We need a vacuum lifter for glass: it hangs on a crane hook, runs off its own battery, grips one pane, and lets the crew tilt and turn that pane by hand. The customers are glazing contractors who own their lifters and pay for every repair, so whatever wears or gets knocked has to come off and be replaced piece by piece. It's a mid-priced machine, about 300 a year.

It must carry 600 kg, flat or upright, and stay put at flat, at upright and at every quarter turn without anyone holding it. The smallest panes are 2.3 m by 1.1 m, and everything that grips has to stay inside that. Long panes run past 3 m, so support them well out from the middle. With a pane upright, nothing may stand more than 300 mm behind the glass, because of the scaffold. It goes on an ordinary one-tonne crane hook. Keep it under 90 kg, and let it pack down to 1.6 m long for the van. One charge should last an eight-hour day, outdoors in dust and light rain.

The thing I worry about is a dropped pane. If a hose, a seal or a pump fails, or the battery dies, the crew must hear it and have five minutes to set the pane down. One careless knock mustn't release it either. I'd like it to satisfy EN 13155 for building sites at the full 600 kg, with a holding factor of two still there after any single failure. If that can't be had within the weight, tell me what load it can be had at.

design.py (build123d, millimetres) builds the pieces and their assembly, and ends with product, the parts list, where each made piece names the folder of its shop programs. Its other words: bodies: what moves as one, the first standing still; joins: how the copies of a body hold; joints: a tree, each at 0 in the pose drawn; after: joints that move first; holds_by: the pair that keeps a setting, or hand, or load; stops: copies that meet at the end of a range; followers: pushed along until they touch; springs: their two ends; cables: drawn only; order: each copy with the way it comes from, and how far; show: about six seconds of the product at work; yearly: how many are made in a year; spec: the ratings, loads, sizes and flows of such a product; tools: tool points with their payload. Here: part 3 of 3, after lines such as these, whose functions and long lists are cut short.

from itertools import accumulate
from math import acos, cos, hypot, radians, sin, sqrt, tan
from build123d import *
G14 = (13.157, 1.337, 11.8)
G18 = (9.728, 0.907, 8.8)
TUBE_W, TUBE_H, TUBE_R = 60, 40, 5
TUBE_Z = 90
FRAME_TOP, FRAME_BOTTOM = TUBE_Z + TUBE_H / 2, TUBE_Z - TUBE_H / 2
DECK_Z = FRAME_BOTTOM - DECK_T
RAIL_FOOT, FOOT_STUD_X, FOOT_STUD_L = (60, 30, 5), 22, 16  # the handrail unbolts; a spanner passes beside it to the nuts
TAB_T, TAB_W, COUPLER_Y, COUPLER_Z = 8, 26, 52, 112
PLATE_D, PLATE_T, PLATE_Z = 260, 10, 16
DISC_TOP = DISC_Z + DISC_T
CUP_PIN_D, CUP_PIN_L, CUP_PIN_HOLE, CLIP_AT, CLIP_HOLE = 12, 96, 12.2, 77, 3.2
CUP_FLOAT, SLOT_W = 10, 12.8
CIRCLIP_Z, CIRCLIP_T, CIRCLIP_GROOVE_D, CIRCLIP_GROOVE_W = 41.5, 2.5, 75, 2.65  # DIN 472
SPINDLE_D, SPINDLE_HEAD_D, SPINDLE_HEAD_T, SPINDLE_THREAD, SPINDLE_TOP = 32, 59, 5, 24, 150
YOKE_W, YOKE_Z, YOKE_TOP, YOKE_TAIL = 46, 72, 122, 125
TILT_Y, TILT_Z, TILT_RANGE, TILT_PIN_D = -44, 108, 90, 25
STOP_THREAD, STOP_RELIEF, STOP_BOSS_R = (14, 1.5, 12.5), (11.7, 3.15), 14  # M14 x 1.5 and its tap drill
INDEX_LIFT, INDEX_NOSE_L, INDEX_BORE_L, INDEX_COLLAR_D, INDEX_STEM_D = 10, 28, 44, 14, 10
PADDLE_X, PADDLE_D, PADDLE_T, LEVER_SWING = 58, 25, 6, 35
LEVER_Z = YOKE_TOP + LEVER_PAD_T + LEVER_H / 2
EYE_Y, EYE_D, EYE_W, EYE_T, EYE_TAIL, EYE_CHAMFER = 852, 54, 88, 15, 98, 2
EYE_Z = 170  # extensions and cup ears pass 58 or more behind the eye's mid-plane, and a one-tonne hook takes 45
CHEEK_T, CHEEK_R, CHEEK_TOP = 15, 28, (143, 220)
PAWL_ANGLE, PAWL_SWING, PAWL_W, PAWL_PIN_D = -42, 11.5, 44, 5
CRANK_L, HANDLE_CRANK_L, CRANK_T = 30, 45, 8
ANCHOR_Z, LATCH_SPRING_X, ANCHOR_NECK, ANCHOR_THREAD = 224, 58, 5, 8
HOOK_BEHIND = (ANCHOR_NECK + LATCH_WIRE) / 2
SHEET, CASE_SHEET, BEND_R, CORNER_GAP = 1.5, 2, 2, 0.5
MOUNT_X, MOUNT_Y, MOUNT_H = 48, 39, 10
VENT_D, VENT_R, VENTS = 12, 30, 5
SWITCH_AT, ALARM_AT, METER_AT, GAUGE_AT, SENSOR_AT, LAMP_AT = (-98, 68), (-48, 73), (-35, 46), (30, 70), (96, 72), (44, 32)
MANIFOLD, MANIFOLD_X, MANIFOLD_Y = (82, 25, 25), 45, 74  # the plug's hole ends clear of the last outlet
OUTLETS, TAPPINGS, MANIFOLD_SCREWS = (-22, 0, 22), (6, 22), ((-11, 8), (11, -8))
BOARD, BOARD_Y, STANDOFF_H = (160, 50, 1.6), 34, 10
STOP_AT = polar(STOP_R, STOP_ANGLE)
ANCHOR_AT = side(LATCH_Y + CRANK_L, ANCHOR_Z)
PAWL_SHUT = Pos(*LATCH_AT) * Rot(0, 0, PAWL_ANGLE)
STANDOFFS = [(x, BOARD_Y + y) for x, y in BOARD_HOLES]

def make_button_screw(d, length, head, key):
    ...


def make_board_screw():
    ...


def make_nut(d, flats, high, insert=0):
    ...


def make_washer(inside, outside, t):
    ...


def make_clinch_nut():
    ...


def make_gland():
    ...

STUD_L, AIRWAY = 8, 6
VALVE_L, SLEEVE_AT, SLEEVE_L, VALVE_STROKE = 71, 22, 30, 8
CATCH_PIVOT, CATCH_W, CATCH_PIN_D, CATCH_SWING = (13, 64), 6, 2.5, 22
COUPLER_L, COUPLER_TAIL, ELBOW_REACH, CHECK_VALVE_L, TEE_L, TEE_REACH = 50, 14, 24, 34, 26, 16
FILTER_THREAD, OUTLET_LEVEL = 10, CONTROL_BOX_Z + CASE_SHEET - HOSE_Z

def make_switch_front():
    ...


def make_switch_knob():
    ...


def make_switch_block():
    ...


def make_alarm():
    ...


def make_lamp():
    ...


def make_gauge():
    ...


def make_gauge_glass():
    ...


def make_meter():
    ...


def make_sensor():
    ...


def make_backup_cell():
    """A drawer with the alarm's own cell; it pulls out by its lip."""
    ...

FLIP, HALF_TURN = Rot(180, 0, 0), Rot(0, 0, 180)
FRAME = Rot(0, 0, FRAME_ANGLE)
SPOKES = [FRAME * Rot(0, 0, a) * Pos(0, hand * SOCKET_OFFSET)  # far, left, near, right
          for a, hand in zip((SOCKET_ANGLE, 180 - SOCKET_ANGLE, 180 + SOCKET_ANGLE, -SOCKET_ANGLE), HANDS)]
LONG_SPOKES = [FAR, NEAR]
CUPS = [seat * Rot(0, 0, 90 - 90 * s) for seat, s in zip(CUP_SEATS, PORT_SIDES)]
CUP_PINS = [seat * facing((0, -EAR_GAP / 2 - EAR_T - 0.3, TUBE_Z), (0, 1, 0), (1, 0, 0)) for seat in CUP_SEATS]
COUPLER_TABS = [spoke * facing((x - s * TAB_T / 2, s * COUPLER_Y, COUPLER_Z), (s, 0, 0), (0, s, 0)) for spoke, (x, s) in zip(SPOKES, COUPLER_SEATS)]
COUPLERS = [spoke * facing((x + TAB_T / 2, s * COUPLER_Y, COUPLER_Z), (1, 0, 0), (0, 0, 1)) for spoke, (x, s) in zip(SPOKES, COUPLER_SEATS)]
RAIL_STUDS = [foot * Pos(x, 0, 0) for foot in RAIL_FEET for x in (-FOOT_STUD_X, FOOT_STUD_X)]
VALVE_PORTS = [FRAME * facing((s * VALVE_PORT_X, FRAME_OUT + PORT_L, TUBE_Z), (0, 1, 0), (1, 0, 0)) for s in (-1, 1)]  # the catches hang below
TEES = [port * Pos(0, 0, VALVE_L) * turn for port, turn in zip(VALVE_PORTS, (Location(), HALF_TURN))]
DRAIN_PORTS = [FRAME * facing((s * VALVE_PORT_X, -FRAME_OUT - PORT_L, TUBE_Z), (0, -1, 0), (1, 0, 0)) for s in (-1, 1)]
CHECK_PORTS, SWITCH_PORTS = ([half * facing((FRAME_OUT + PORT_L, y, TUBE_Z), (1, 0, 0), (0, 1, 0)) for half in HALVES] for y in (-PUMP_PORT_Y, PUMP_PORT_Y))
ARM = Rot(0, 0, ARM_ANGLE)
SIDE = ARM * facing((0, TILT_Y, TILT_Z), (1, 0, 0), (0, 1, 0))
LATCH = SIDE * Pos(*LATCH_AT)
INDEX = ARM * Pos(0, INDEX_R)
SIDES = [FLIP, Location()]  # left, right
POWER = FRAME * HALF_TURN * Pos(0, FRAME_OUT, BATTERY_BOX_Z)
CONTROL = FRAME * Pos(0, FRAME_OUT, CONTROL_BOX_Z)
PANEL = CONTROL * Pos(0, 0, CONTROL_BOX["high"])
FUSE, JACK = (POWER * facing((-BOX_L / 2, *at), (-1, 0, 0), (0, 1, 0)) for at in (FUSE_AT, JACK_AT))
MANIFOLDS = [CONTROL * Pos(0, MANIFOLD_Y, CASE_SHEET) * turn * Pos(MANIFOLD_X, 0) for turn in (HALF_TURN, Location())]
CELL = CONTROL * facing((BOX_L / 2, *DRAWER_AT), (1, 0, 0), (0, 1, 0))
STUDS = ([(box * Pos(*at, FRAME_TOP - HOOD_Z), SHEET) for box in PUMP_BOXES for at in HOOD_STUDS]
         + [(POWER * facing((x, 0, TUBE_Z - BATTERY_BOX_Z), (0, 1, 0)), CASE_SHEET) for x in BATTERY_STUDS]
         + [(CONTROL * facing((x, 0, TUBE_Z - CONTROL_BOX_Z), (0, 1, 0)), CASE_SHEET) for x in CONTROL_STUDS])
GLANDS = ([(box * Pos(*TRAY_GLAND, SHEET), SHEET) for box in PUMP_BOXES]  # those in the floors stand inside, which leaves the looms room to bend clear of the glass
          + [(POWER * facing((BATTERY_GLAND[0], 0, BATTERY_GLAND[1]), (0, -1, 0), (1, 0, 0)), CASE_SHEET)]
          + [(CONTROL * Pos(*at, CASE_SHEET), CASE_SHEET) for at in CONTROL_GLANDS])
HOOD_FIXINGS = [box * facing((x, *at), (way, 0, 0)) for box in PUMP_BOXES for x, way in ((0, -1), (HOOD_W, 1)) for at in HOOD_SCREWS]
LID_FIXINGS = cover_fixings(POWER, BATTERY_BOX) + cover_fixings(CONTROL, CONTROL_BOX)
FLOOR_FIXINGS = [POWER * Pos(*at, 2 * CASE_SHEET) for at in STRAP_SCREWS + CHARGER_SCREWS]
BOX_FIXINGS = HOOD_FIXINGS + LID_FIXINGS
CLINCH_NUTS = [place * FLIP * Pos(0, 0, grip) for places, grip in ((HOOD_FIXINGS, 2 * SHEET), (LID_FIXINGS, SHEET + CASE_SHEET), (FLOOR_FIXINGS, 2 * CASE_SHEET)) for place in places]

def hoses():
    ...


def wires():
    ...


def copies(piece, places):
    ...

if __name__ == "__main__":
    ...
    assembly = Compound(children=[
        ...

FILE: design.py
        *copies(make_board_screw(), [CONTROL * Pos(*at, STANDOFF_H + BOARD[2]) for at in STANDOFFS]),  # Board screw
        PANEL * Pos(*SWITCH_AT) * make_switch_front(),  # Switch front-1
        PANEL * Pos(*SWITCH_AT, 13) * Rot(0, 0, 90) * make_switch_knob(),  # Switch knob-1
        PANEL * Pos(*SWITCH_AT) * make_switch_block(),  # Switch block-1
        PANEL * Pos(*ALARM_AT) * make_alarm(),  # Alarm-1
        PANEL * Pos(*ALARM_AT, -SHEET) * FLIP * make_washer(22, 29, 7),  # Alarm ring-1
        PANEL * Pos(*GAUGE_AT) * make_gauge(),  # Gauge-1
        PANEL * Pos(*GAUGE_AT) * make_gauge_glass(),  # Gauge face-1
        PANEL * Pos(*GAUGE_AT, -SHEET) * FLIP * make_washer(48, 56, 8),  # Gauge ring-1
        PANEL * Pos(*METER_AT) * make_meter(),  # Battery meter-1
        PANEL * Pos(*SENSOR_AT) * make_sensor(),  # Vacuum sensor-1
        PANEL * Pos(*LAMP_AT) * make_lamp(),  # Ready lamp-1
        CELL * make_backup_cell(),  # Backup cell-1

        *copies(make_nut(8, 13, 4), [JACK * FLIP * Pos(0, 0, CASE_SHEET), PANEL * Pos(*LAMP_AT, -SHEET) * FLIP]),  # Panel nut
        *copies(make_gland(), [place for place, _ in GLANDS]),  # Gland
        *copies(make_nut(16, 24, 8), [place * FLIP * Pos(0, 0, t) for place, t in GLANDS]),  # Gland nut
        FUSE * FLIP * Pos(0, 0, CASE_SHEET) * make_nut(12, 18, 6),  # Fuse nut-1
        *copies(make_nut(6, 10, 5.2, 1.8), [place * Pos(0, 0, t) for place, t in STUDS]),  # Stud nut
        *copies(make_clinch_nut(), CLINCH_NUTS),  # Clinch nut
        *copies(make_button_screw(4, 8, 7.6, 2.5), BOX_FIXINGS),  # Box screw
        *copies(make_button_screw(4, 6, 7.6, 2.5), FLOOR_FIXINGS),  # Floor screw
    ])


# ======== Product
YELLOW, ZINC, BLACK, BRASS = "#e0d83a paint", "zinc steel", "blackened steel", "nickel"
S355, S235, DC01, ALLOY = "structural steel S355", "mild steel S235", "steel DC01", "alloy steel 42CrMo4"


def thread(d, pitch, z0, z1, male=True, at=(0, 0)):
    return {"male": male, "d": d, "pitch": pitch, "from": [*at, z0], "to": [*at, z1]}


def made(material, finish, *names):
    return {name: {"folder": name.lower().replace(" ", "_"), "material": material, "finish": finish} for name in names}


def unit(name, finish, material, grams, *threads, **more):
    return {"bought": name, "finish": finish, "material": material, "grams": grams, **({"threads": list(threads)} if threads else {}), **more}


def named(piece, first, last=None):
    return [f"{piece}-{k}" for k in range(first, (last or first) + 1)]


def joined(how, these, those):
    """Joins each of these copies to its share of those."""
    return [[a, those[k * len(those) // len(these)], how] for k, a in enumerate(these)]


def put(names, place=Location(), way=(0, 0, 1), travel=40):
    return {"put": [names] if isinstance(names, str) else names, "from": direction(place, way), "travel": travel}


def led(name, place, *moves):
    return {"put": [name], "path": [direction(place, move) for move in moves]}


def each(piece, places, way=(0, 0, 1), travel=20, first=1):
    return [put(f"{piece}-{k}", place, way, travel) for k, place in enumerate(places, first)]


def group(name, first, *steps):
    return {"group": name, "steps": [{"put": [first]}, *steps]}


def direction(place, way):
    return list((place * Pos(*way)).position - place.position)


def spot(place, *at):
    return list((place * Pos(*at)).position)


BELOW = (0, 0, -1)
G14_STUD = thread(*G14[:2], 0, -STUD_L)
TAPER, SLIDE_VALVE, MAIN_SWITCH = "taper roller bearing 32910, 50 x 72 x 15", "3/2 hand slide valve G1/4 with sprung safety catch", "rotary switch operator 48 x 48 with detent, 22 mm mounting"
GAUGE = "duplex vacuum gauge 50 mm, 0 to -100 kPa"
PIECES = {
    **made(S355, YELLOW, "Deck", "Hub", "Cross tube", "Side tube", "Baffle", "Port boss", "Socket", "Frame lug", "Box lug", "Coupler tab", "Cable guide", "Extension", "Spigot",
           "Root plate", "Cup disc", "Cup ear", "Dust cover", "Arm tube", "Arm head", "Arm cap", "Eye plate", "Cheek", "Handle crank"),
    **made(S235, YELLOW, "Handrail", "Rail post", "Rail foot", "Rail cap", "Spring boss"),
    **made(S235, YELLOW, "Pump hood", "Pump tray", "Battery case", "Battery cover", "Control case", "Control panel"),
    **made(DC01, ZINC, "Battery strap"),
    **made(S355, ZINC, "Spring crank"),
    **made(ALLOY, YELLOW, "Yoke"),
    **made(ALLOY, ZINC, "Cup pin", "Tilt pin", "Latch shaft", "Spindle", "Seal ring", "Index pin", "Pawl", "Stop pin"),
    **made("steel C45", BLACK, "Cone spacer", "Index lever"),
    **made("stainless steel 420", "stainless steel", "Lever pad"),
    **made("stainless steel 304", "stainless steel", "Latch handle"),
    **made("spring steel", ZINC, "Cup spring", "Index spring", "Latch spring"),
    **made("phosphor bronze", "bronze", "Tilt bush"),
    **made("aluminium 6061-T6", "black paint", "Pad plate"),
    **made("aluminium 5052-H32", "dark grey paint", "Rating plate"),
    **made("aluminium 6061-T6", "aluminium", "Manifold"),
    **made("rubber EPDM", "black rubber", "Pad", "Battery stop"),
    **made("foam", "black foam", "Strap pad"),
    **made("FR4", "green", "Relay board"),
    **{name: {"bought": size} for name, size in {
        "Extension nut": "ISO7040 M10", "Latch nut": "ISO7040 M10", "Lug nut": "ISO7040 M8", "Stud nut": "ISO7040 M6", "Rail nut": "ISO7040 M6", "Cup screw": "ISO4762 M8x16", "Lug bolt": "ISO4762 M8x25",
        "Tilt screw": "ISO7380 M10x20", "Box screw": "ISO7380 M4x8", "Mount screw": "ISO7380 M4x8", "Pad screw": "ISO7380 M4x8", "Manifold screw": "ISO7380 M4x10", "Board screw": "ISO7045 M3x6",
        "Floor screw": "ISO7380 M4x6", "Set screw": "ISO4026 M6x12", "Clinch nut": "CLINCH M4", "Standoff": "STANDOFF M3x10", "Gland": "GLAND M16",
        "Gland nut": "ISO4035 M16x1.5", "Fuse nut": "ISO4035 M12x1.5", "Panel nut": "ISO4035 M8x1", "Charging jack": "JACK 5.5x2.1"}.items()},
    "Extension bolt": unit("shoulder screw ISO 7379 12 x 40, M10", BLACK, "steel", 60, thread(10, 1.5, -TUBE_H, -56)),
    "Dome nut": unit("dome nut DIN 1587 M24, cross-drilled", BLACK, "steel", 230, thread(SPINDLE_THREAD, 3, 0, 28.8, False)),
    "Nut pin": unit("spring pin ISO 8752 5 x 36", BLACK, "spring steel", 3.5),
    "Lock washer": unit("wedge-lock washer pair M24", ZINC, "steel", 18),
    "Tilt washer": unit("large washer ISO 7093 M10", ZINC, "steel", 12),
    "Pawl pin": unit("spring pin ISO 8752 5 x 32", BLACK, "spring steel", 3),
    "Lever pin": unit("spring pin ISO 8752 4 x 20", BLACK, "spring steel", 1.3),
    "Weld stud": unit("weld stud ISO 13918 PT M6 x 10", "steel", S235, 2, thread(6, 1, 0, 10)),
    "Rail stud": unit("weld stud ISO 13918 PT M6 x 16", "steel", S235, 3, thread(6, 1, 0, FOOT_STUD_L)),
    "R-clip": unit("R-clip DIN 11024, wire 3", ZINC, "spring steel", 7, flexible=True),
    "Circlip": unit("circlip DIN 472 72 x 2.5", BLACK, "spring steel", 20, flexible=True),
    "Bearing cup": unit(TAPER, "steel", "bearing steel 100Cr6", 55),
    "Bearing cone": unit(TAPER, "steel", "bearing steel 100Cr6", 130),
    "Lip seal": unit("shaft seal DIN 3760 A 58 x 72 x 8", "black rubber", "rubber NBR", 18),
    "Hub cap": unit("end cap seal 72 x 7", "black rubber", "rubber NBR", 30),
    "Tube plug": unit("ribbed tube plug 60 x 40", "black plastic", "LDPE", 11),
    "Cable tie": unit("cable tie 4.8 x 200, trimmed", "white plastic", "PA6", 1, flexible=True),
    "Grommet": unit("grommet 8 x 13", "black rubber", "rubber EPDM", 1),
    "Crank anchor": unit("spring anchor post M8 x 12.5", ZINC, "steel", 7, thread(ANCHOR_THREAD, 1.25, 0, -CRANK_T)),
    "Cheek anchor": unit("spring anchor post M8 x 22", ZINC, "steel", 10, thread(ANCHOR_THREAD, 1.25, 0, -CRANK_T)),
    "Slide valve": unit(SLIDE_VALVE, BRASS, "brass", 85, G14_STUD, thread(*G14[:2], VALVE_L, VALVE_L - 10, False)),
    "Valve sleeve": unit(SLIDE_VALVE, "#1590c0 paint", "aluminium", 15),
    "Valve catch": unit(SLIDE_VALVE, "stainless steel", "stainless steel 304", 4),
    "Valve tee": unit("swivel push-in strainer tee G1/4 x 8", "brass", "brass", 30, G14_STUD, thread(FILTER_THREAD, 1, TEE_L, TEE_L - 10, False)),
    "Drain plug": unit("hexagon plug G1/4", BRASS, "brass", 22, G14_STUD),
    "Check valve": unit("check valve G1/4 x 8", BRASS, "brass", 45, G14_STUD),
    "Vacuum switch": unit("vacuum switch G1/4, closes at -66 kPa, opens at -70 kPa, 42 V 4 A", "brass", "brass", 85, G14_STUD),
    "Filter": unit("filter element, 100 mesh, with screw cap M10 x 1", "brass", "brass", 12, thread(FILTER_THREAD, 1, 0, -STUD_L)),
    "Manifold elbow": unit("long swivel push-in elbow G1/8 x 8", "black plastic", "brass", 22, thread(*G18[:2], 0, -7)),
    "Cup elbow": unit("swivel push-in elbow G1/4 x 8 with screen", "black plastic", "brass", 28, G14_STUD),
    "Sense elbow": unit("swivel push-in elbow M5 x 4", "black plastic", "brass", 6, thread(5, 0.8, 0, -4)),
    "Quick coupler": unit("straight-through bulkhead quick coupler G1/4 x 8 with sleeve lock and its plug", "chrome", "brass", 75, thread(*G14[:2], 0, -TAB_T)),
    "Pump": unit("diaphragm vacuum pump 12 V 48 W, 32 L/min, -85 kPa", "dark grey paint", "aluminium", 850, *[thread(4, 0.7, 0, -7, False, (0, y)) for y in (-MOUNT_Y, MOUNT_Y)]),
    "Pump mount": unit("rubber bobbin mount 15 x 10, M4 male and female", "black rubber", "rubber NR", 6, thread(4, 0.7, 0, -6), thread(4, 0.7, MOUNT_H, 2.5, False)),
    "Battery": unit("sealed lead battery 12 V 12 Ah", "black plastic", "ABS", 3600),
    "Charger": unit("lead battery charge regulator, 18 V DC in, 14.4 V 2 A out", "black paint", "aluminium", 130),
    "Fuse holder": unit("panel fuse holder with 15 A fuse", "black plastic", "PBT-GF30 V0", 10, thread(12, 1.5, 0, -12)),
    "Vent plug": unit("press-in membrane vent plug 12 mm", "black plastic", "PA6", 2),
    "Switch front": unit(MAIN_SWITCH, "#e8a81c plastic", "PA6", 30, thread(22, 1.5, 0, -14)),
    "Switch knob": unit(MAIN_SWITCH, "#b01e30 plastic", "PA6", 15),
    "Switch block": unit("two-pole main switch contact block 20 A", "dark grey plastic", "PA6-GF30 V0", 60, thread(22, 1.5, -SHEET, -16, False)),
    "Alarm": unit("flashing buzzer 22 mm, 12 V 0.3 W", "#c83c48 plastic", "PC", 22, thread(22, 1.5, 0, -14)),
    "Alarm ring": unit("knurled panel ring M22", "black plastic", "PA6", 2, thread(22, 1.5, 0, 7, False)),
    "Gauge": unit(GAUGE, "black plastic", "ABS", 110, thread(48, 1.5, 0, -20)),
    "Gauge face": unit(GAUGE, "#9aa0a0 plastic", "acrylic", 3),
    "Gauge ring": unit("knurled panel ring M48", "black plastic", "PA6", 6, thread(48, 1.5, 0, 8, False)),
    "Battery meter": unit("snap-in battery meter 12 V 0.1 W", "black plastic", "ABS", 10),
    "Vacuum sensor": unit("two-channel digital vacuum sensor 12 V 0.5 W, PNP output", "light grey plastic", "ABS", 40),
    "Ready lamp": unit("green LED panel lamp 8 mm, 12 V 0.2 W", "#a8c840 plastic", "PC", 4, thread(8, 1, 0, -12)),
    "Backup cell": unit("snap-in battery drawer with alkaline cell 6LR61, 9 V", "black plastic", "ABS", 70),
}
PIECES["Stop pin"]["threads"] = [thread(*STOP_THREAD[:2], STOP_RELIEF[1], CHEEK_T)]
PIECES["Cheek"]["threads"] = [thread(*STOP_THREAD[:2], 0, CHEEK_T, False, STOP_AT)]


# MIG welds; the studs are stud welded. The frame's welds are vacuum tight. The arm's knee is bevelled for a full-penetration weld
WELDS = [
    *joined("weld", ["Hub-1", *named("Cross tube", 1, 2), *named("Side tube", 1, 4), *named("Cable guide", 1, 3)], ["Deck-1"]),
    *joined("weld", named("Side tube", 1, 4), named("Cross tube", 1, 2)),
    *joined("weld", ["Side tube-1", "Side tube-4", "Side tube-2", "Side tube-3"], named("Baffle", 1, 2)),
    *joined("weld", named("Port boss", 1, 8), ["Side tube-1", "Side tube-4", "Side tube-2", "Side tube-3", *named("Cross tube", 1, 2) * 2]),
    *joined("weld", ["Socket-2", "Socket-3", "Socket-1", "Socket-4"], named("Cross tube", 1, 2)),
    *[j for piece, first in (("Coupler tab", 1), ("Spring boss", 7)) for j in joined("weld", named(piece, first, first + 3), named("Socket", 1, 4))],
    *joined("weld", named("Rail post", 1, 4) + named("Rail cap", 1, 2), ["Handrail-1"]),
    *joined("weld", named("Rail foot", 1, 4), named("Rail post", 1, 4)),
    *joined("weld", named("Rail stud", 1, 8), named("Socket", 1, 4)),
    *joined("weld", named("Weld stud", 1, 8), [*named("Cross tube", 1, 2), "Side tube-3", "Side tube-2"]),
    *joined("weld", ["Weld stud-9", "Weld stud-10", "Frame lug-1", "Box lug-1"], ["Side tube-1", "Side tube-4", "Side tube-4", "Control case-1"]),
    *[j for piece in ("Spigot", "Extension") for j in joined("weld", named(piece, 1, 2), named("Root plate", 1, 2))],  # the spigot's fillet is laid before the extension goes on
    *joined("weld", named("Spring boss", 11, 12), named("Extension", 1, 2)),
    *joined("weld", named("Cup ear", 1, 12), named("Cup disc", 1, 6)),
    *joined("weld", named("Spring boss", 1, 6), named("Cup disc", 1, 6)),
    *joined("weld", ["Arm head-1", "Arm cap-1", *named("Cheek", 1, 2)], ["Arm tube-1"]),
    ["Eye plate-1", "Arm head-1", "weld"],
    ["Latch handle-1", "Handle crank-1", "weld"],  # 309L filler; the handle is masked when the crank is coated
]
# The dome nut takes 300 N m, on faces that are masked from the coat: 62 kN, which keeps the yoke seated up to 535 N m.
# Cup, tilt, set, pad and mount screws, stop pins and spring anchors have thread locker, and pipe threads sealing rings; neither is listed.
# Nor is the butyl sealant that beds the covers and snap-in bezels of the two long boxes, fills the slots and corners of their cases,
# and closes the pump hoods' corners and their gap against the frame
JOINS = WELDS + [
    *joined("overmould", named("Pad", 1, 6), named("Pad plate", 1, 6)),
    *joined("press", [*named("Bearing cup", 1, 2), "Lip seal-1", "Dust cover-1", "Hub cap-1"], ["Hub-1"]),
    *joined("press", named("Bearing cone", 1, 2), ["Spindle-1"]),
    *joined("press", named("Tilt bush", 1, 2), ["Yoke-1"]),
    *joined("press", ["Dome nut-1", "Spindle-1"], ["Nut pin-1"]),
    *joined("press", ["Pawl-1", "Latch shaft-1"], ["Pawl pin-1"]),
    *joined("press", named("Tube plug", 1, 2), named("Extension", 1, 2)),
    *joined("press", named("Clinch nut", 1, 8), named("Pump tray", 1, 2)),
    *joined("press", named("Clinch nut", 9, 17) + named("Clinch nut", 27, 30) + named("Vent plug", 1, VENTS), ["Battery case-1"]),
    *joined("press", named("Clinch nut", 18, 26) + named("Standoff", 1, 6), ["Control case-1"]),
    *joined("snap", ["Battery meter-1", "Vacuum sensor-1"], ["Control panel-1"]), ["Backup cell-1", "Control case-1", "snap"],
    *joined("tie", named("Cable tie", 1, 3), ["Handrail-1"]),
    *joined("glue", named("Battery stop", 1, 2), ["Battery case-1"]),
    ["Lever pin-1", "Index lever-1", "press"],  # spring pins, seals, tube plugs and vent plugs are oversize as sold, and stand at their fitted size
    ["Rating plate-1", "Battery cover-1", "glue"], ["Strap pad-1", "Battery strap-1", "glue"],
]


def frame_steps():
    return [
        {"put": ["Cross tube-1"]}, put(named("Side tube", 1, 2), travel=60), put(named("Baffle", 1, 2), travel=60), put(named("Side tube", 3, 4), travel=60), put("Cross tube-2", travel=60),
        *each("Port boss", VALVE_PORTS + DRAIN_PORTS + CHECK_PORTS + SWITCH_PORTS),
        put("Deck-1", way=BELOW), put(["Hub-1", *named("Cable guide", 1, 3)], way=BELOW),
        *each("Socket", SPOKES, (1, 0, 0), 60), put(named("Spring boss", 7, 10), way=BELOW), *each("Coupler tab", COUPLER_TABS, (1, 0, 0)),
        put("Frame lug-1"), *each("Weld stud", [place for place, _ in STUDS]), *each("Rail stud", RAIL_STUDS),
        group("handrail", "Handrail-1", put(named("Rail post", 1, 4), way=BELOW), put(named("Rail foot", 1, 4), way=BELOW), put(named("Rail cap", 1, 2))),
        put("@handrail"), *each("Rail nut", RAIL_STUDS, travel=12),
    ]


def bearing_steps():
    return [
        put("Circlip-1", travel=50), put("Bearing cup-2", travel=50), put("Bearing cup-1", way=BELOW),
        group("spindle", "Spindle-1", put("Bearing cone-1", travel=130), put("Cone spacer-1", travel=130)),
        put("@spindle", way=BELOW, travel=150), put("Bearing cone-2", travel=120),  # both cones are pressed with the spindle's head on the anvil, and no force passes through rollers
        put("Lip seal-1", travel=110), put("Seal ring-1", travel=110), put("Dust cover-1", travel=110),
    ]


def arm_steps():
    sides = [SIDE * s for s in SIDES]
    return [
        group("arm", "Arm tube-1", put("Arm head-1", way=BELOW), put("Eye plate-1", way=BELOW), put("Arm cap-1"), *each("Cheek", sides),
              put("Pawl-1", way=BELOW, travel=130), put("Latch shaft-1", SIDE, travel=120), put("Pawl pin-1", SIDE * PAWL_SHUT, (0, -1, 0)),
              put("Handle crank-1", SIDE, BELOW), put("Spring crank-1", SIDE), *each("Latch nut", sides), put("Latch handle-1", SIDE, BELOW),
              put(["Crank anchor-1", "Cheek anchor-1"], SIDE), put("Latch spring-1", SIDE)),  # the spring is stretched over the anchors' heads
        group("yoke", "Yoke-1", *each("Tilt bush", sides, travel=30), put("Index spring-1", way=BELOW, travel=60), put("Index pin-1", way=BELOW, travel=80),
              put("Lever pad-1"), put(named("Pad screw", 1, 2)), put("Index lever-1"), put("Lever pin-1", ARM, (0, -1, 0)),
              led("@arm", SIDE * PAWL_SHUT, (0, -120, 0)), put("Tilt pin-1", SIDE, travel=85),
              *[step for piece in ("Stop pin", "Tilt washer", "Tilt screw") for step in each(piece, sides, travel=30)], put(named("Set screw", 1, 2), SIDE, (1, 0, 0))),
        put("@yoke", travel=130), put("Lock washer-1", travel=50), put("Dome nut-1", travel=50), put("Nut pin-1", SIDE), put("Hub cap-1", way=BELOW),
    ]


def glands(first, last):
    places = [place for place, _ in GLANDS[first - 1:last]]
    return each("Gland", places, first=first) + each("Gland nut", places, BELOW, 15, first)


def clinch(first, last):
    return each("Clinch nut", CLINCH_NUTS[first - 1:last], travel=45, first=first)


def stud_nuts(first, last):
    return each("Stud nut", [place for place, _ in STUDS[first - 1:last]], travel=12, first=first)


def vacuum_steps():
    steps = [put([f"Slide valve-{k}", f"Valve sleeve-{k}", f"Valve catch-{k}"], port) for k, port in enumerate(VALVE_PORTS, 1)]
    steps += [*each("Valve tee", TEES), *each("Filter", TEES, travel=30), *each("Drain plug", DRAIN_PORTS)]
    steps += [*each("Vacuum switch", SWITCH_PORTS), *each("Check valve", CHECK_PORTS), *each("Quick coupler", COUPLERS)]
    for k in (1, 2):
        steps += [group(f"pump {k}", f"Pump-{k}", put(named("Pump mount", 2 * k - 1, 2 * k)), put(f"Pump hood-{k}", travel=110), put(named("Mount screw", 2 * k - 1, 2 * k))),
                  put(f"@pump {k}", travel=150), *stud_nuts(2 * k - 1, 2 * k),
                  group(f"tray {k}", f"Pump tray-{k}", *clinch(4 * k - 3, 4 * k), *glands(k, k)), put(f"@tray {k}", way=BELOW, travel=110)]
    return steps + each("Box screw", HOOD_FIXINGS, travel=12)


def box_steps():
    """The two long boxes go on last: they would stand in the way of the punch and anvil for the dome nut's pin."""
    return [
        group("battery box", "Battery case-1", put(named("Battery stop", 1, 2), travel=150), *clinch(9, 17), *clinch(27, 30), *glands(3, 3), put(["Fuse holder-1", "Charging jack-1"], FUSE, travel=50),
              put(["Fuse nut-1", "Panel nut-1"], FUSE, BELOW), put(named("Vent plug", 1, VENTS), POWER, (1, 0, 0))),
        put("@battery box", POWER, (0, 1, 0), 80), *stud_nuts(5, 8), put("Charger-1", travel=150), put("Battery-1", travel=150),
        group("strap", "Battery strap-1", put("Strap pad-1", way=BELOW, travel=110)), put("@strap", travel=150), put(named("Floor screw", 1, 4)),
        group("control box", "Control case-1", put("Box lug-1", CONTROL, (0, -1, 0)), *clinch(18, 26), put(named("Standoff", 1, 6), way=BELOW),
              led("Gland-6", CONTROL, (0, 0, 12), (-20, 20, 0), (0, 0, 90)), put("Gland nut-6", way=BELOW), *glands(4, 5),
              *each("Grommet", MANIFOLDS, (1, 0, 0)), led("Relay board-1", CONTROL, (0, 0, 10), (0, 110, 0)), put(named("Board screw", 1, 6), travel=100),
              *[step for k, m in enumerate(MANIFOLDS, 1) for step in (
                  group(f"manifold {k}", f"Manifold-{k}", put(f"Drain plug-{k + 2}", m, (1, 0, 0)), put(named("Sense elbow", 2 * k - 1, 2 * k)), put(f"Manifold elbow-{k + 6}")),
                  put(f"@manifold {k}", CONTROL, (0, 1, 0), 60))],
              put(named("Manifold screw", 1, 4), way=BELOW), put(named("Manifold elbow", 1, 6), way=BELOW)),
        put("@control box", CONTROL, (0, 1, 0), 20), *stud_nuts(9, 10), put("Lug bolt-1", FRAME, (-1, 0, 0)), put("Lug nut-1", FRAME, (1, 0, 0)), put("Backup cell-1", CELL, travel=45),
        group("panel", "Control panel-1", put(["Switch front-1", "Switch knob-1"]), put(["Alarm-1", "Ready lamp-1", "Battery meter-1", "Vacuum sensor-1"], travel=50),
              put(["Gauge-1", "Gauge face-1"]), put("Panel nut-2", way=BELOW), put(["Switch block-1", "Alarm ring-1", "Gauge ring-1"], way=BELOW)),
        put("@panel", travel=110), put("Battery cover-1", travel=150), put("Rating plate-1"), *each("Box screw", LID_FIXINGS, travel=12, first=len(HOOD_FIXINGS) + 1),
    ]


def cup_steps():
    steps = []
    for k, spoke in enumerate(LONG_SPOKES, 1):
        steps += [group(f"extension {k}", f"Spigot-{k}", put(f"Root plate-{k}", spoke, (1, 0, 0)), put(f"Extension-{k}", spoke, (1, 0, 0)), put(f"Spring boss-{10 + k}", way=BELOW),
                        put(f"Tube plug-{k}", spoke, (1, 0, 0))), put(f"@extension {k}", spoke, (1, 0, 0), 150)]
    steps += [put(named("Extension bolt", 1, 2), travel=140), put(named("Extension nut", 1, 2), way=BELOW)]
    for k, pin in enumerate(CUP_PINS, 1):
        steps += [group(f"pad {k}", f"Pad plate-{k}", put(f"Pad-{k}", way=BELOW)),  # the pad is cured onto its plate in the mould
                  group(f"cup {k}", f"Cup disc-{k}", put(f"Spring boss-{k}"), put(named("Cup ear", 2 * k - 1, 2 * k)), put(f"@pad {k}", way=BELOW),
                        put(named("Cup screw", 4 * k - 3, 4 * k)), put(f"Cup elbow-{k}"), put(f"Cup spring-{k}", travel=90)),
                  put(f"@cup {k}", way=BELOW, travel=90), put(f"Cup pin-{k}", pin, BELOW, CUP_PIN_L + 2), put(f"R-clip-{k}", pin, (-1, 0, 0), 30)]
    return steps + [{"put": named("Cable tie", 1, 3), "in_place": "tied"}]


# Supply: 12 V, 12 Ah battery -> 15 A fuse -> 2.5 mm2 pair under the deck -> 20 A main switch -> relay board, 8.3 A at most. The main switch cuts both pumps; the check valves keep the vacuum.
# Charging: 18 V jack -> regulator, 14.4 V 2 A -> the fused side of the battery.
# Pumps A and B, 4 A each: a 7.5 A blade fuse each -> 10 A relays K1 and K2 -> 1.5 mm2 pair in each pump's loom.
# Vacuum switches A and B: a 0.5 A resettable fuse each, behind its pump's fuse -> 0.33 mm2 pair in that loom -> the 30 mA coil of K1 or K2. A short in one loom stops only its own pump.
# Control rail, 0.1 A: a 1 A resettable fuse feeds the sensor (40 mA, three wires) and the battery meter (10 mA, two wires). It doesn't leave the control box.
# Warning rail, 25 mA: one diode feeds it from the control rail, and one from the 9 V backup cell through the main switch's second pole.
# While both circuits are beyond -65 kPa the sensor holds K3, which feeds the ready lamp. Weak vacuum or loss of the supply drops K3, and the alarm, which works from 6 V, sounds for up to 15 hours on the cell.
# Vacuum: pump <- check valve <- half of the frame <- slide valve <- filter <- manifold <- cups 1, 2, 3 (circuit A) or 4, 5, 6 (circuit B).
# Nothing can shut a cup off from the sensor, so a plug left out gives the alarm: every lift takes all six cups, and the extensions come off for transport only.
# A cup pulls 4.4 kN at -65 kPa. Six hold 4.5 times a 600 kg pane flat, and 2.2 times upright at a friction of 0.5.
# Each circuit has two cups that lie opposite about the hub, and alone holds 1.5 times the pane flat and 1.0 times upright: enough to set it down, not to work on.
CABLES = hoses() + wires()  # each loom has a sheath that its glands grip, and plugs at the board; only the cores are listed

PAYLOAD = 600
ACROSS_ARM = direction(ARM, (-1, 0, 0))
product = {
    "name": "Vacuum glass lifter, 300 kg on building sites, 600 kg elsewhere",
    "yearly": 300,
    "pieces": PIECES,
    "bodies": {
        "frame": ["Deck-1"],
        "yoke": ["Yoke-1", "Spindle-1", *named("Bearing cone", 1, 2), "Cone spacer-1", "Seal ring-1", "Lock washer-1", "Dome nut-1", "Nut pin-1", *named("Tilt bush", 1, 2),
                 "Lever pad-1", *named("Pad screw", 1, 2), "Index spring-1"],
        "index pin": ["Index pin-1"],
        "index lever": ["Index lever-1", "Lever pin-1"],
        "arm": ["Arm tube-1", "Arm head-1", "Arm cap-1", "Eye plate-1", "Tilt pin-1", "Cheek anchor-1", "Latch spring-1",
                *[name for piece in ("Cheek", "Tilt washer", "Tilt screw", "Set screw", "Stop pin") for name in named(piece, 1, 2)]],
        "latch": ["Latch shaft-1", "Pawl-1", "Pawl pin-1", "Handle crank-1", "Spring crank-1", *named("Latch nut", 1, 2), "Latch handle-1", "Crank anchor-1"],
        "sleeve A": ["Valve sleeve-1"], "sleeve B": ["Valve sleeve-2"], "catch A": ["Valve catch-1"], "catch B": ["Valve catch-2"], "knob": ["Switch knob-1"],
        **{f"cup {k}": [*[f"{piece}-{k}" for piece in ("Pad", "Pad plate", "Cup disc", "Spring boss", "Cup elbow", "Cup spring")],
                        *named("Cup ear", 2 * k - 1, 2 * k), *named("Cup screw", 4 * k - 3, 4 * k)] for k in range(1, 7)},
    },
    "joins": JOINS,
    "joints": [
        {"name": "rotate", "type": "hinge", "on": "frame", "moves": "yoke", "at": [0, 0, CIRCLIP_Z], "axis": [0, 0, 1], "after": {"index lever": LEVER_SWING}, "holds_by": ["Index pin-1", "Deck-1"]},  # endless
        {"name": "tilt", "type": "hinge", "on": "yoke", "moves": "arm", "at": list(SIDE.position), "axis": ACROSS_ARM, "range": [0, TILT_RANGE],
         "after": {"latch": PAWL_SWING}, "holds_by": ["Pawl-1", "Yoke-1"]},  # friction locks the loaded pawl until the crew take the pane's moment at its edges, 430 N at 1.5 m
        {"name": "latch", "type": "hinge", "on": "arm", "moves": "latch", "at": list(LATCH.position), "axis": ACROSS_ARM, "range": [0, PAWL_SWING]},
        {"name": "index pin", "type": "slide", "on": "yoke", "moves": "index pin", "at": spot(INDEX, 0, 0, TUBE_Z), "axis": [0, 0, 1], "range": [0, INDEX_LIFT]},
        {"name": "index lever", "type": "hinge", "on": "index pin", "moves": "index lever", "at": spot(INDEX, 0, 0, LEVER_Z), "axis": direction(ARM, (0, -1, 0)), "range": [0, LEVER_SWING],
         "holds_by": "hand"},  # the index spring returns it
        *[{"name": f"valve {c}", "type": "slide", "on": "frame", "moves": f"sleeve {c}", "at": spot(port, 0, 0, SLEEVE_AT), "axis": direction(port, (0, 0, 1)), "range": [0, VALVE_STROKE],
           "after": {f"catch {c}": CATCH_SWING}, "holds_by": [f"Valve catch-{k}", f"Valve sleeve-{k}"]} for k, (c, port) in enumerate(zip("AB", VALVE_PORTS), 1)],  # 0 grips
        *[{"name": f"catch {c}", "type": "hinge", "on": "frame", "moves": f"catch {c}", "at": spot(port, 0, *CATCH_PIVOT), "axis": direction(port, (1, 0, 0)), "range": [0, CATCH_SWING],
           "holds_by": [f"Valve catch-{k}", f"Slide valve-{k}"]} for k, (c, port) in enumerate(zip("AB", VALVE_PORTS), 1)],  # the catch's spring is inside the bought valve
        {"name": "main switch", "type": "hinge", "on": "frame", "moves": "knob", "at": spot(PANEL, *SWITCH_AT), "axis": [0, 0, -1], "range": [0, 90], "holds_by": ["Switch knob-1", "Switch front-1"]},
        # Each cup also rocks a little on its pin against its spring; only its slide is listed
        *[{"name": f"float {k}", "type": "slide", "on": "frame", "moves": f"cup {k}", "at": spot(cup, 0, 0, TUBE_Z), "axis": [0, 0, 1], "range": [0, CUP_FLOAT]} for k, cup in enumerate(CUPS, 1)],
    ],
    "stops": [
        *[{"joint": "tilt", "at": at, "between": ["Stop pin-1", "Yoke-1"]} for at in (0, TILT_RANGE)],
        {"joint": "latch", "at": 0, "between": ["Pawl-1", "Yoke-1"]}, {"joint": "latch", "at": PAWL_SWING, "between": ["Pawl-1", "Arm tube-1"]},
        *[{"joint": "index lever", "at": at, "between": ["Index lever-1", "Index pin-1"]} for at in (0, LEVER_SWING)],
        *[{"joint": f"float {k}", "at": at, "between": [f"Cup ear-{2 * k}", f"Cup pin-{k}"]} for k in range(1, 7) for at in (0, CUP_FLOAT)],
    ],
    "followers": [{"joint": "index pin", "between": ["Index lever-1", "Lever pad-1"], "toward": -1}],
    "springs": [
        {"copy": "Index spring-1", "from": ["index pin", spot(INDEX, 0, 0, DECK_Z + INDEX_NOSE_L)], "to": ["yoke", spot(INDEX, 0, 0, YOKE_Z + INDEX_BORE_L)]},
        {"copy": "Latch spring-1", "from": ["latch", spot(LATCH, CRANK_L, -HOOK_BEHIND, LATCH_SPRING_X)], "to": ["arm", spot(SIDE * Pos(*ANCHOR_AT), 0, HOOK_BEHIND, LATCH_SPRING_X)]},
        *[{"copy": f"Cup spring-{k}", "from": [f"cup {k}", spot(cup, 0, 0, DISC_TOP)], "to": ["frame", spot(cup, 0, 0, FRAME_BOTTOM)]} for k, cup in enumerate(CUPS, 1)],
    ],
    "cables": CABLES,
    "order": frame_steps() + bearing_steps() + vacuum_steps() + cup_steps() + arm_steps() + box_steps(),
    "show": [
        {"move": {"main switch": 90}, "light": True, "seconds": 0.4},
        {"move": {"latch": PAWL_SWING}, "seconds": 0.3}, {"move": {"tilt": TILT_RANGE}, "seconds": 1.4}, {"move": {"latch": 0}, "seconds": 0.2},
        {"move": {"index lever": LEVER_SWING}, "seconds": 0.3}, {"move": {"rotate": 90}, "seconds": 0.9}, {"move": {"index lever": 0}, "seconds": 0.2},
        {"move": {"latch": PAWL_SWING}, "seconds": 0.2}, {"move": {"tilt": 0}, "seconds": 1.2}, {"move": {"latch": 0}, "seconds": 0.2},
        {"move": {"index lever": LEVER_SWING}, "seconds": 0.2}, {"move": {"rotate": 360}, "seconds": 1.8}, {"move": {"index lever": 0}, "seconds": 0.3},
        {"move": {"catch A": CATCH_SWING, "catch B": CATCH_SWING}, "seconds": 0.2}, {"move": {"valve A": VALVE_STROKE, "valve B": VALVE_STROKE}, "seconds": 0.3},
    ],
    "tools": [{"on": "Deck-1", "at": [0, 0, 0], "payload_kg": PAYLOAD}],
    "spec": {
        "grams": 75000,
        "size": [970, 2030, 250], "volts": 12, "watts": 100,
        "loads": [  # a 600 kg pane on the hook, on the tilt latch, 50 mm off centre on the index pin, and half of it on an outer cup when one circuit is lost
            {"on": "Eye plate-1", "newtons": 6700, "way": direction(ARM, (0, -EYE_Y, EYE_Z)), "at": spot(ARM, 0, -EYE_Y - EYE_D / 2, EYE_Z + EYE_T / 2)},
            {"joint": "tilt", "newton_metres": 640}, {"joint": "rotate", "newton_metres": 295},
            {"on": "Pad plate-6", "newtons": 2950, "way": [0, 0, -1], "at": spot(CUPS[5], 0, 0, PLATE_Z)},
        ],
        "work": [{"drive": "index lever", "by": "hand", "out": "index pin", "travel": INDEX_LIFT}],
        "flows": [
            *[{"of": "air", "bar": -0.7, "in": spot(port, 0, 0, VALVE_L - 12), "out": spot(port, 0, 0, -4), "open": {f"valve {c}": 0}, "shut": {f"valve {c}": VALVE_STROKE}, "bore": 2}
              for c, port in zip("AB", VALVE_PORTS)],
            *[{"of": "air", "bar": -0.7, "in": spot(m, OUTLETS[-1], 0, 8), "out": spot(m, OUTLETS[0], 0, MANIFOLD[2] - 8), "bore": AIRWAY} for m in MANIFOLDS],
        ],
    },
}
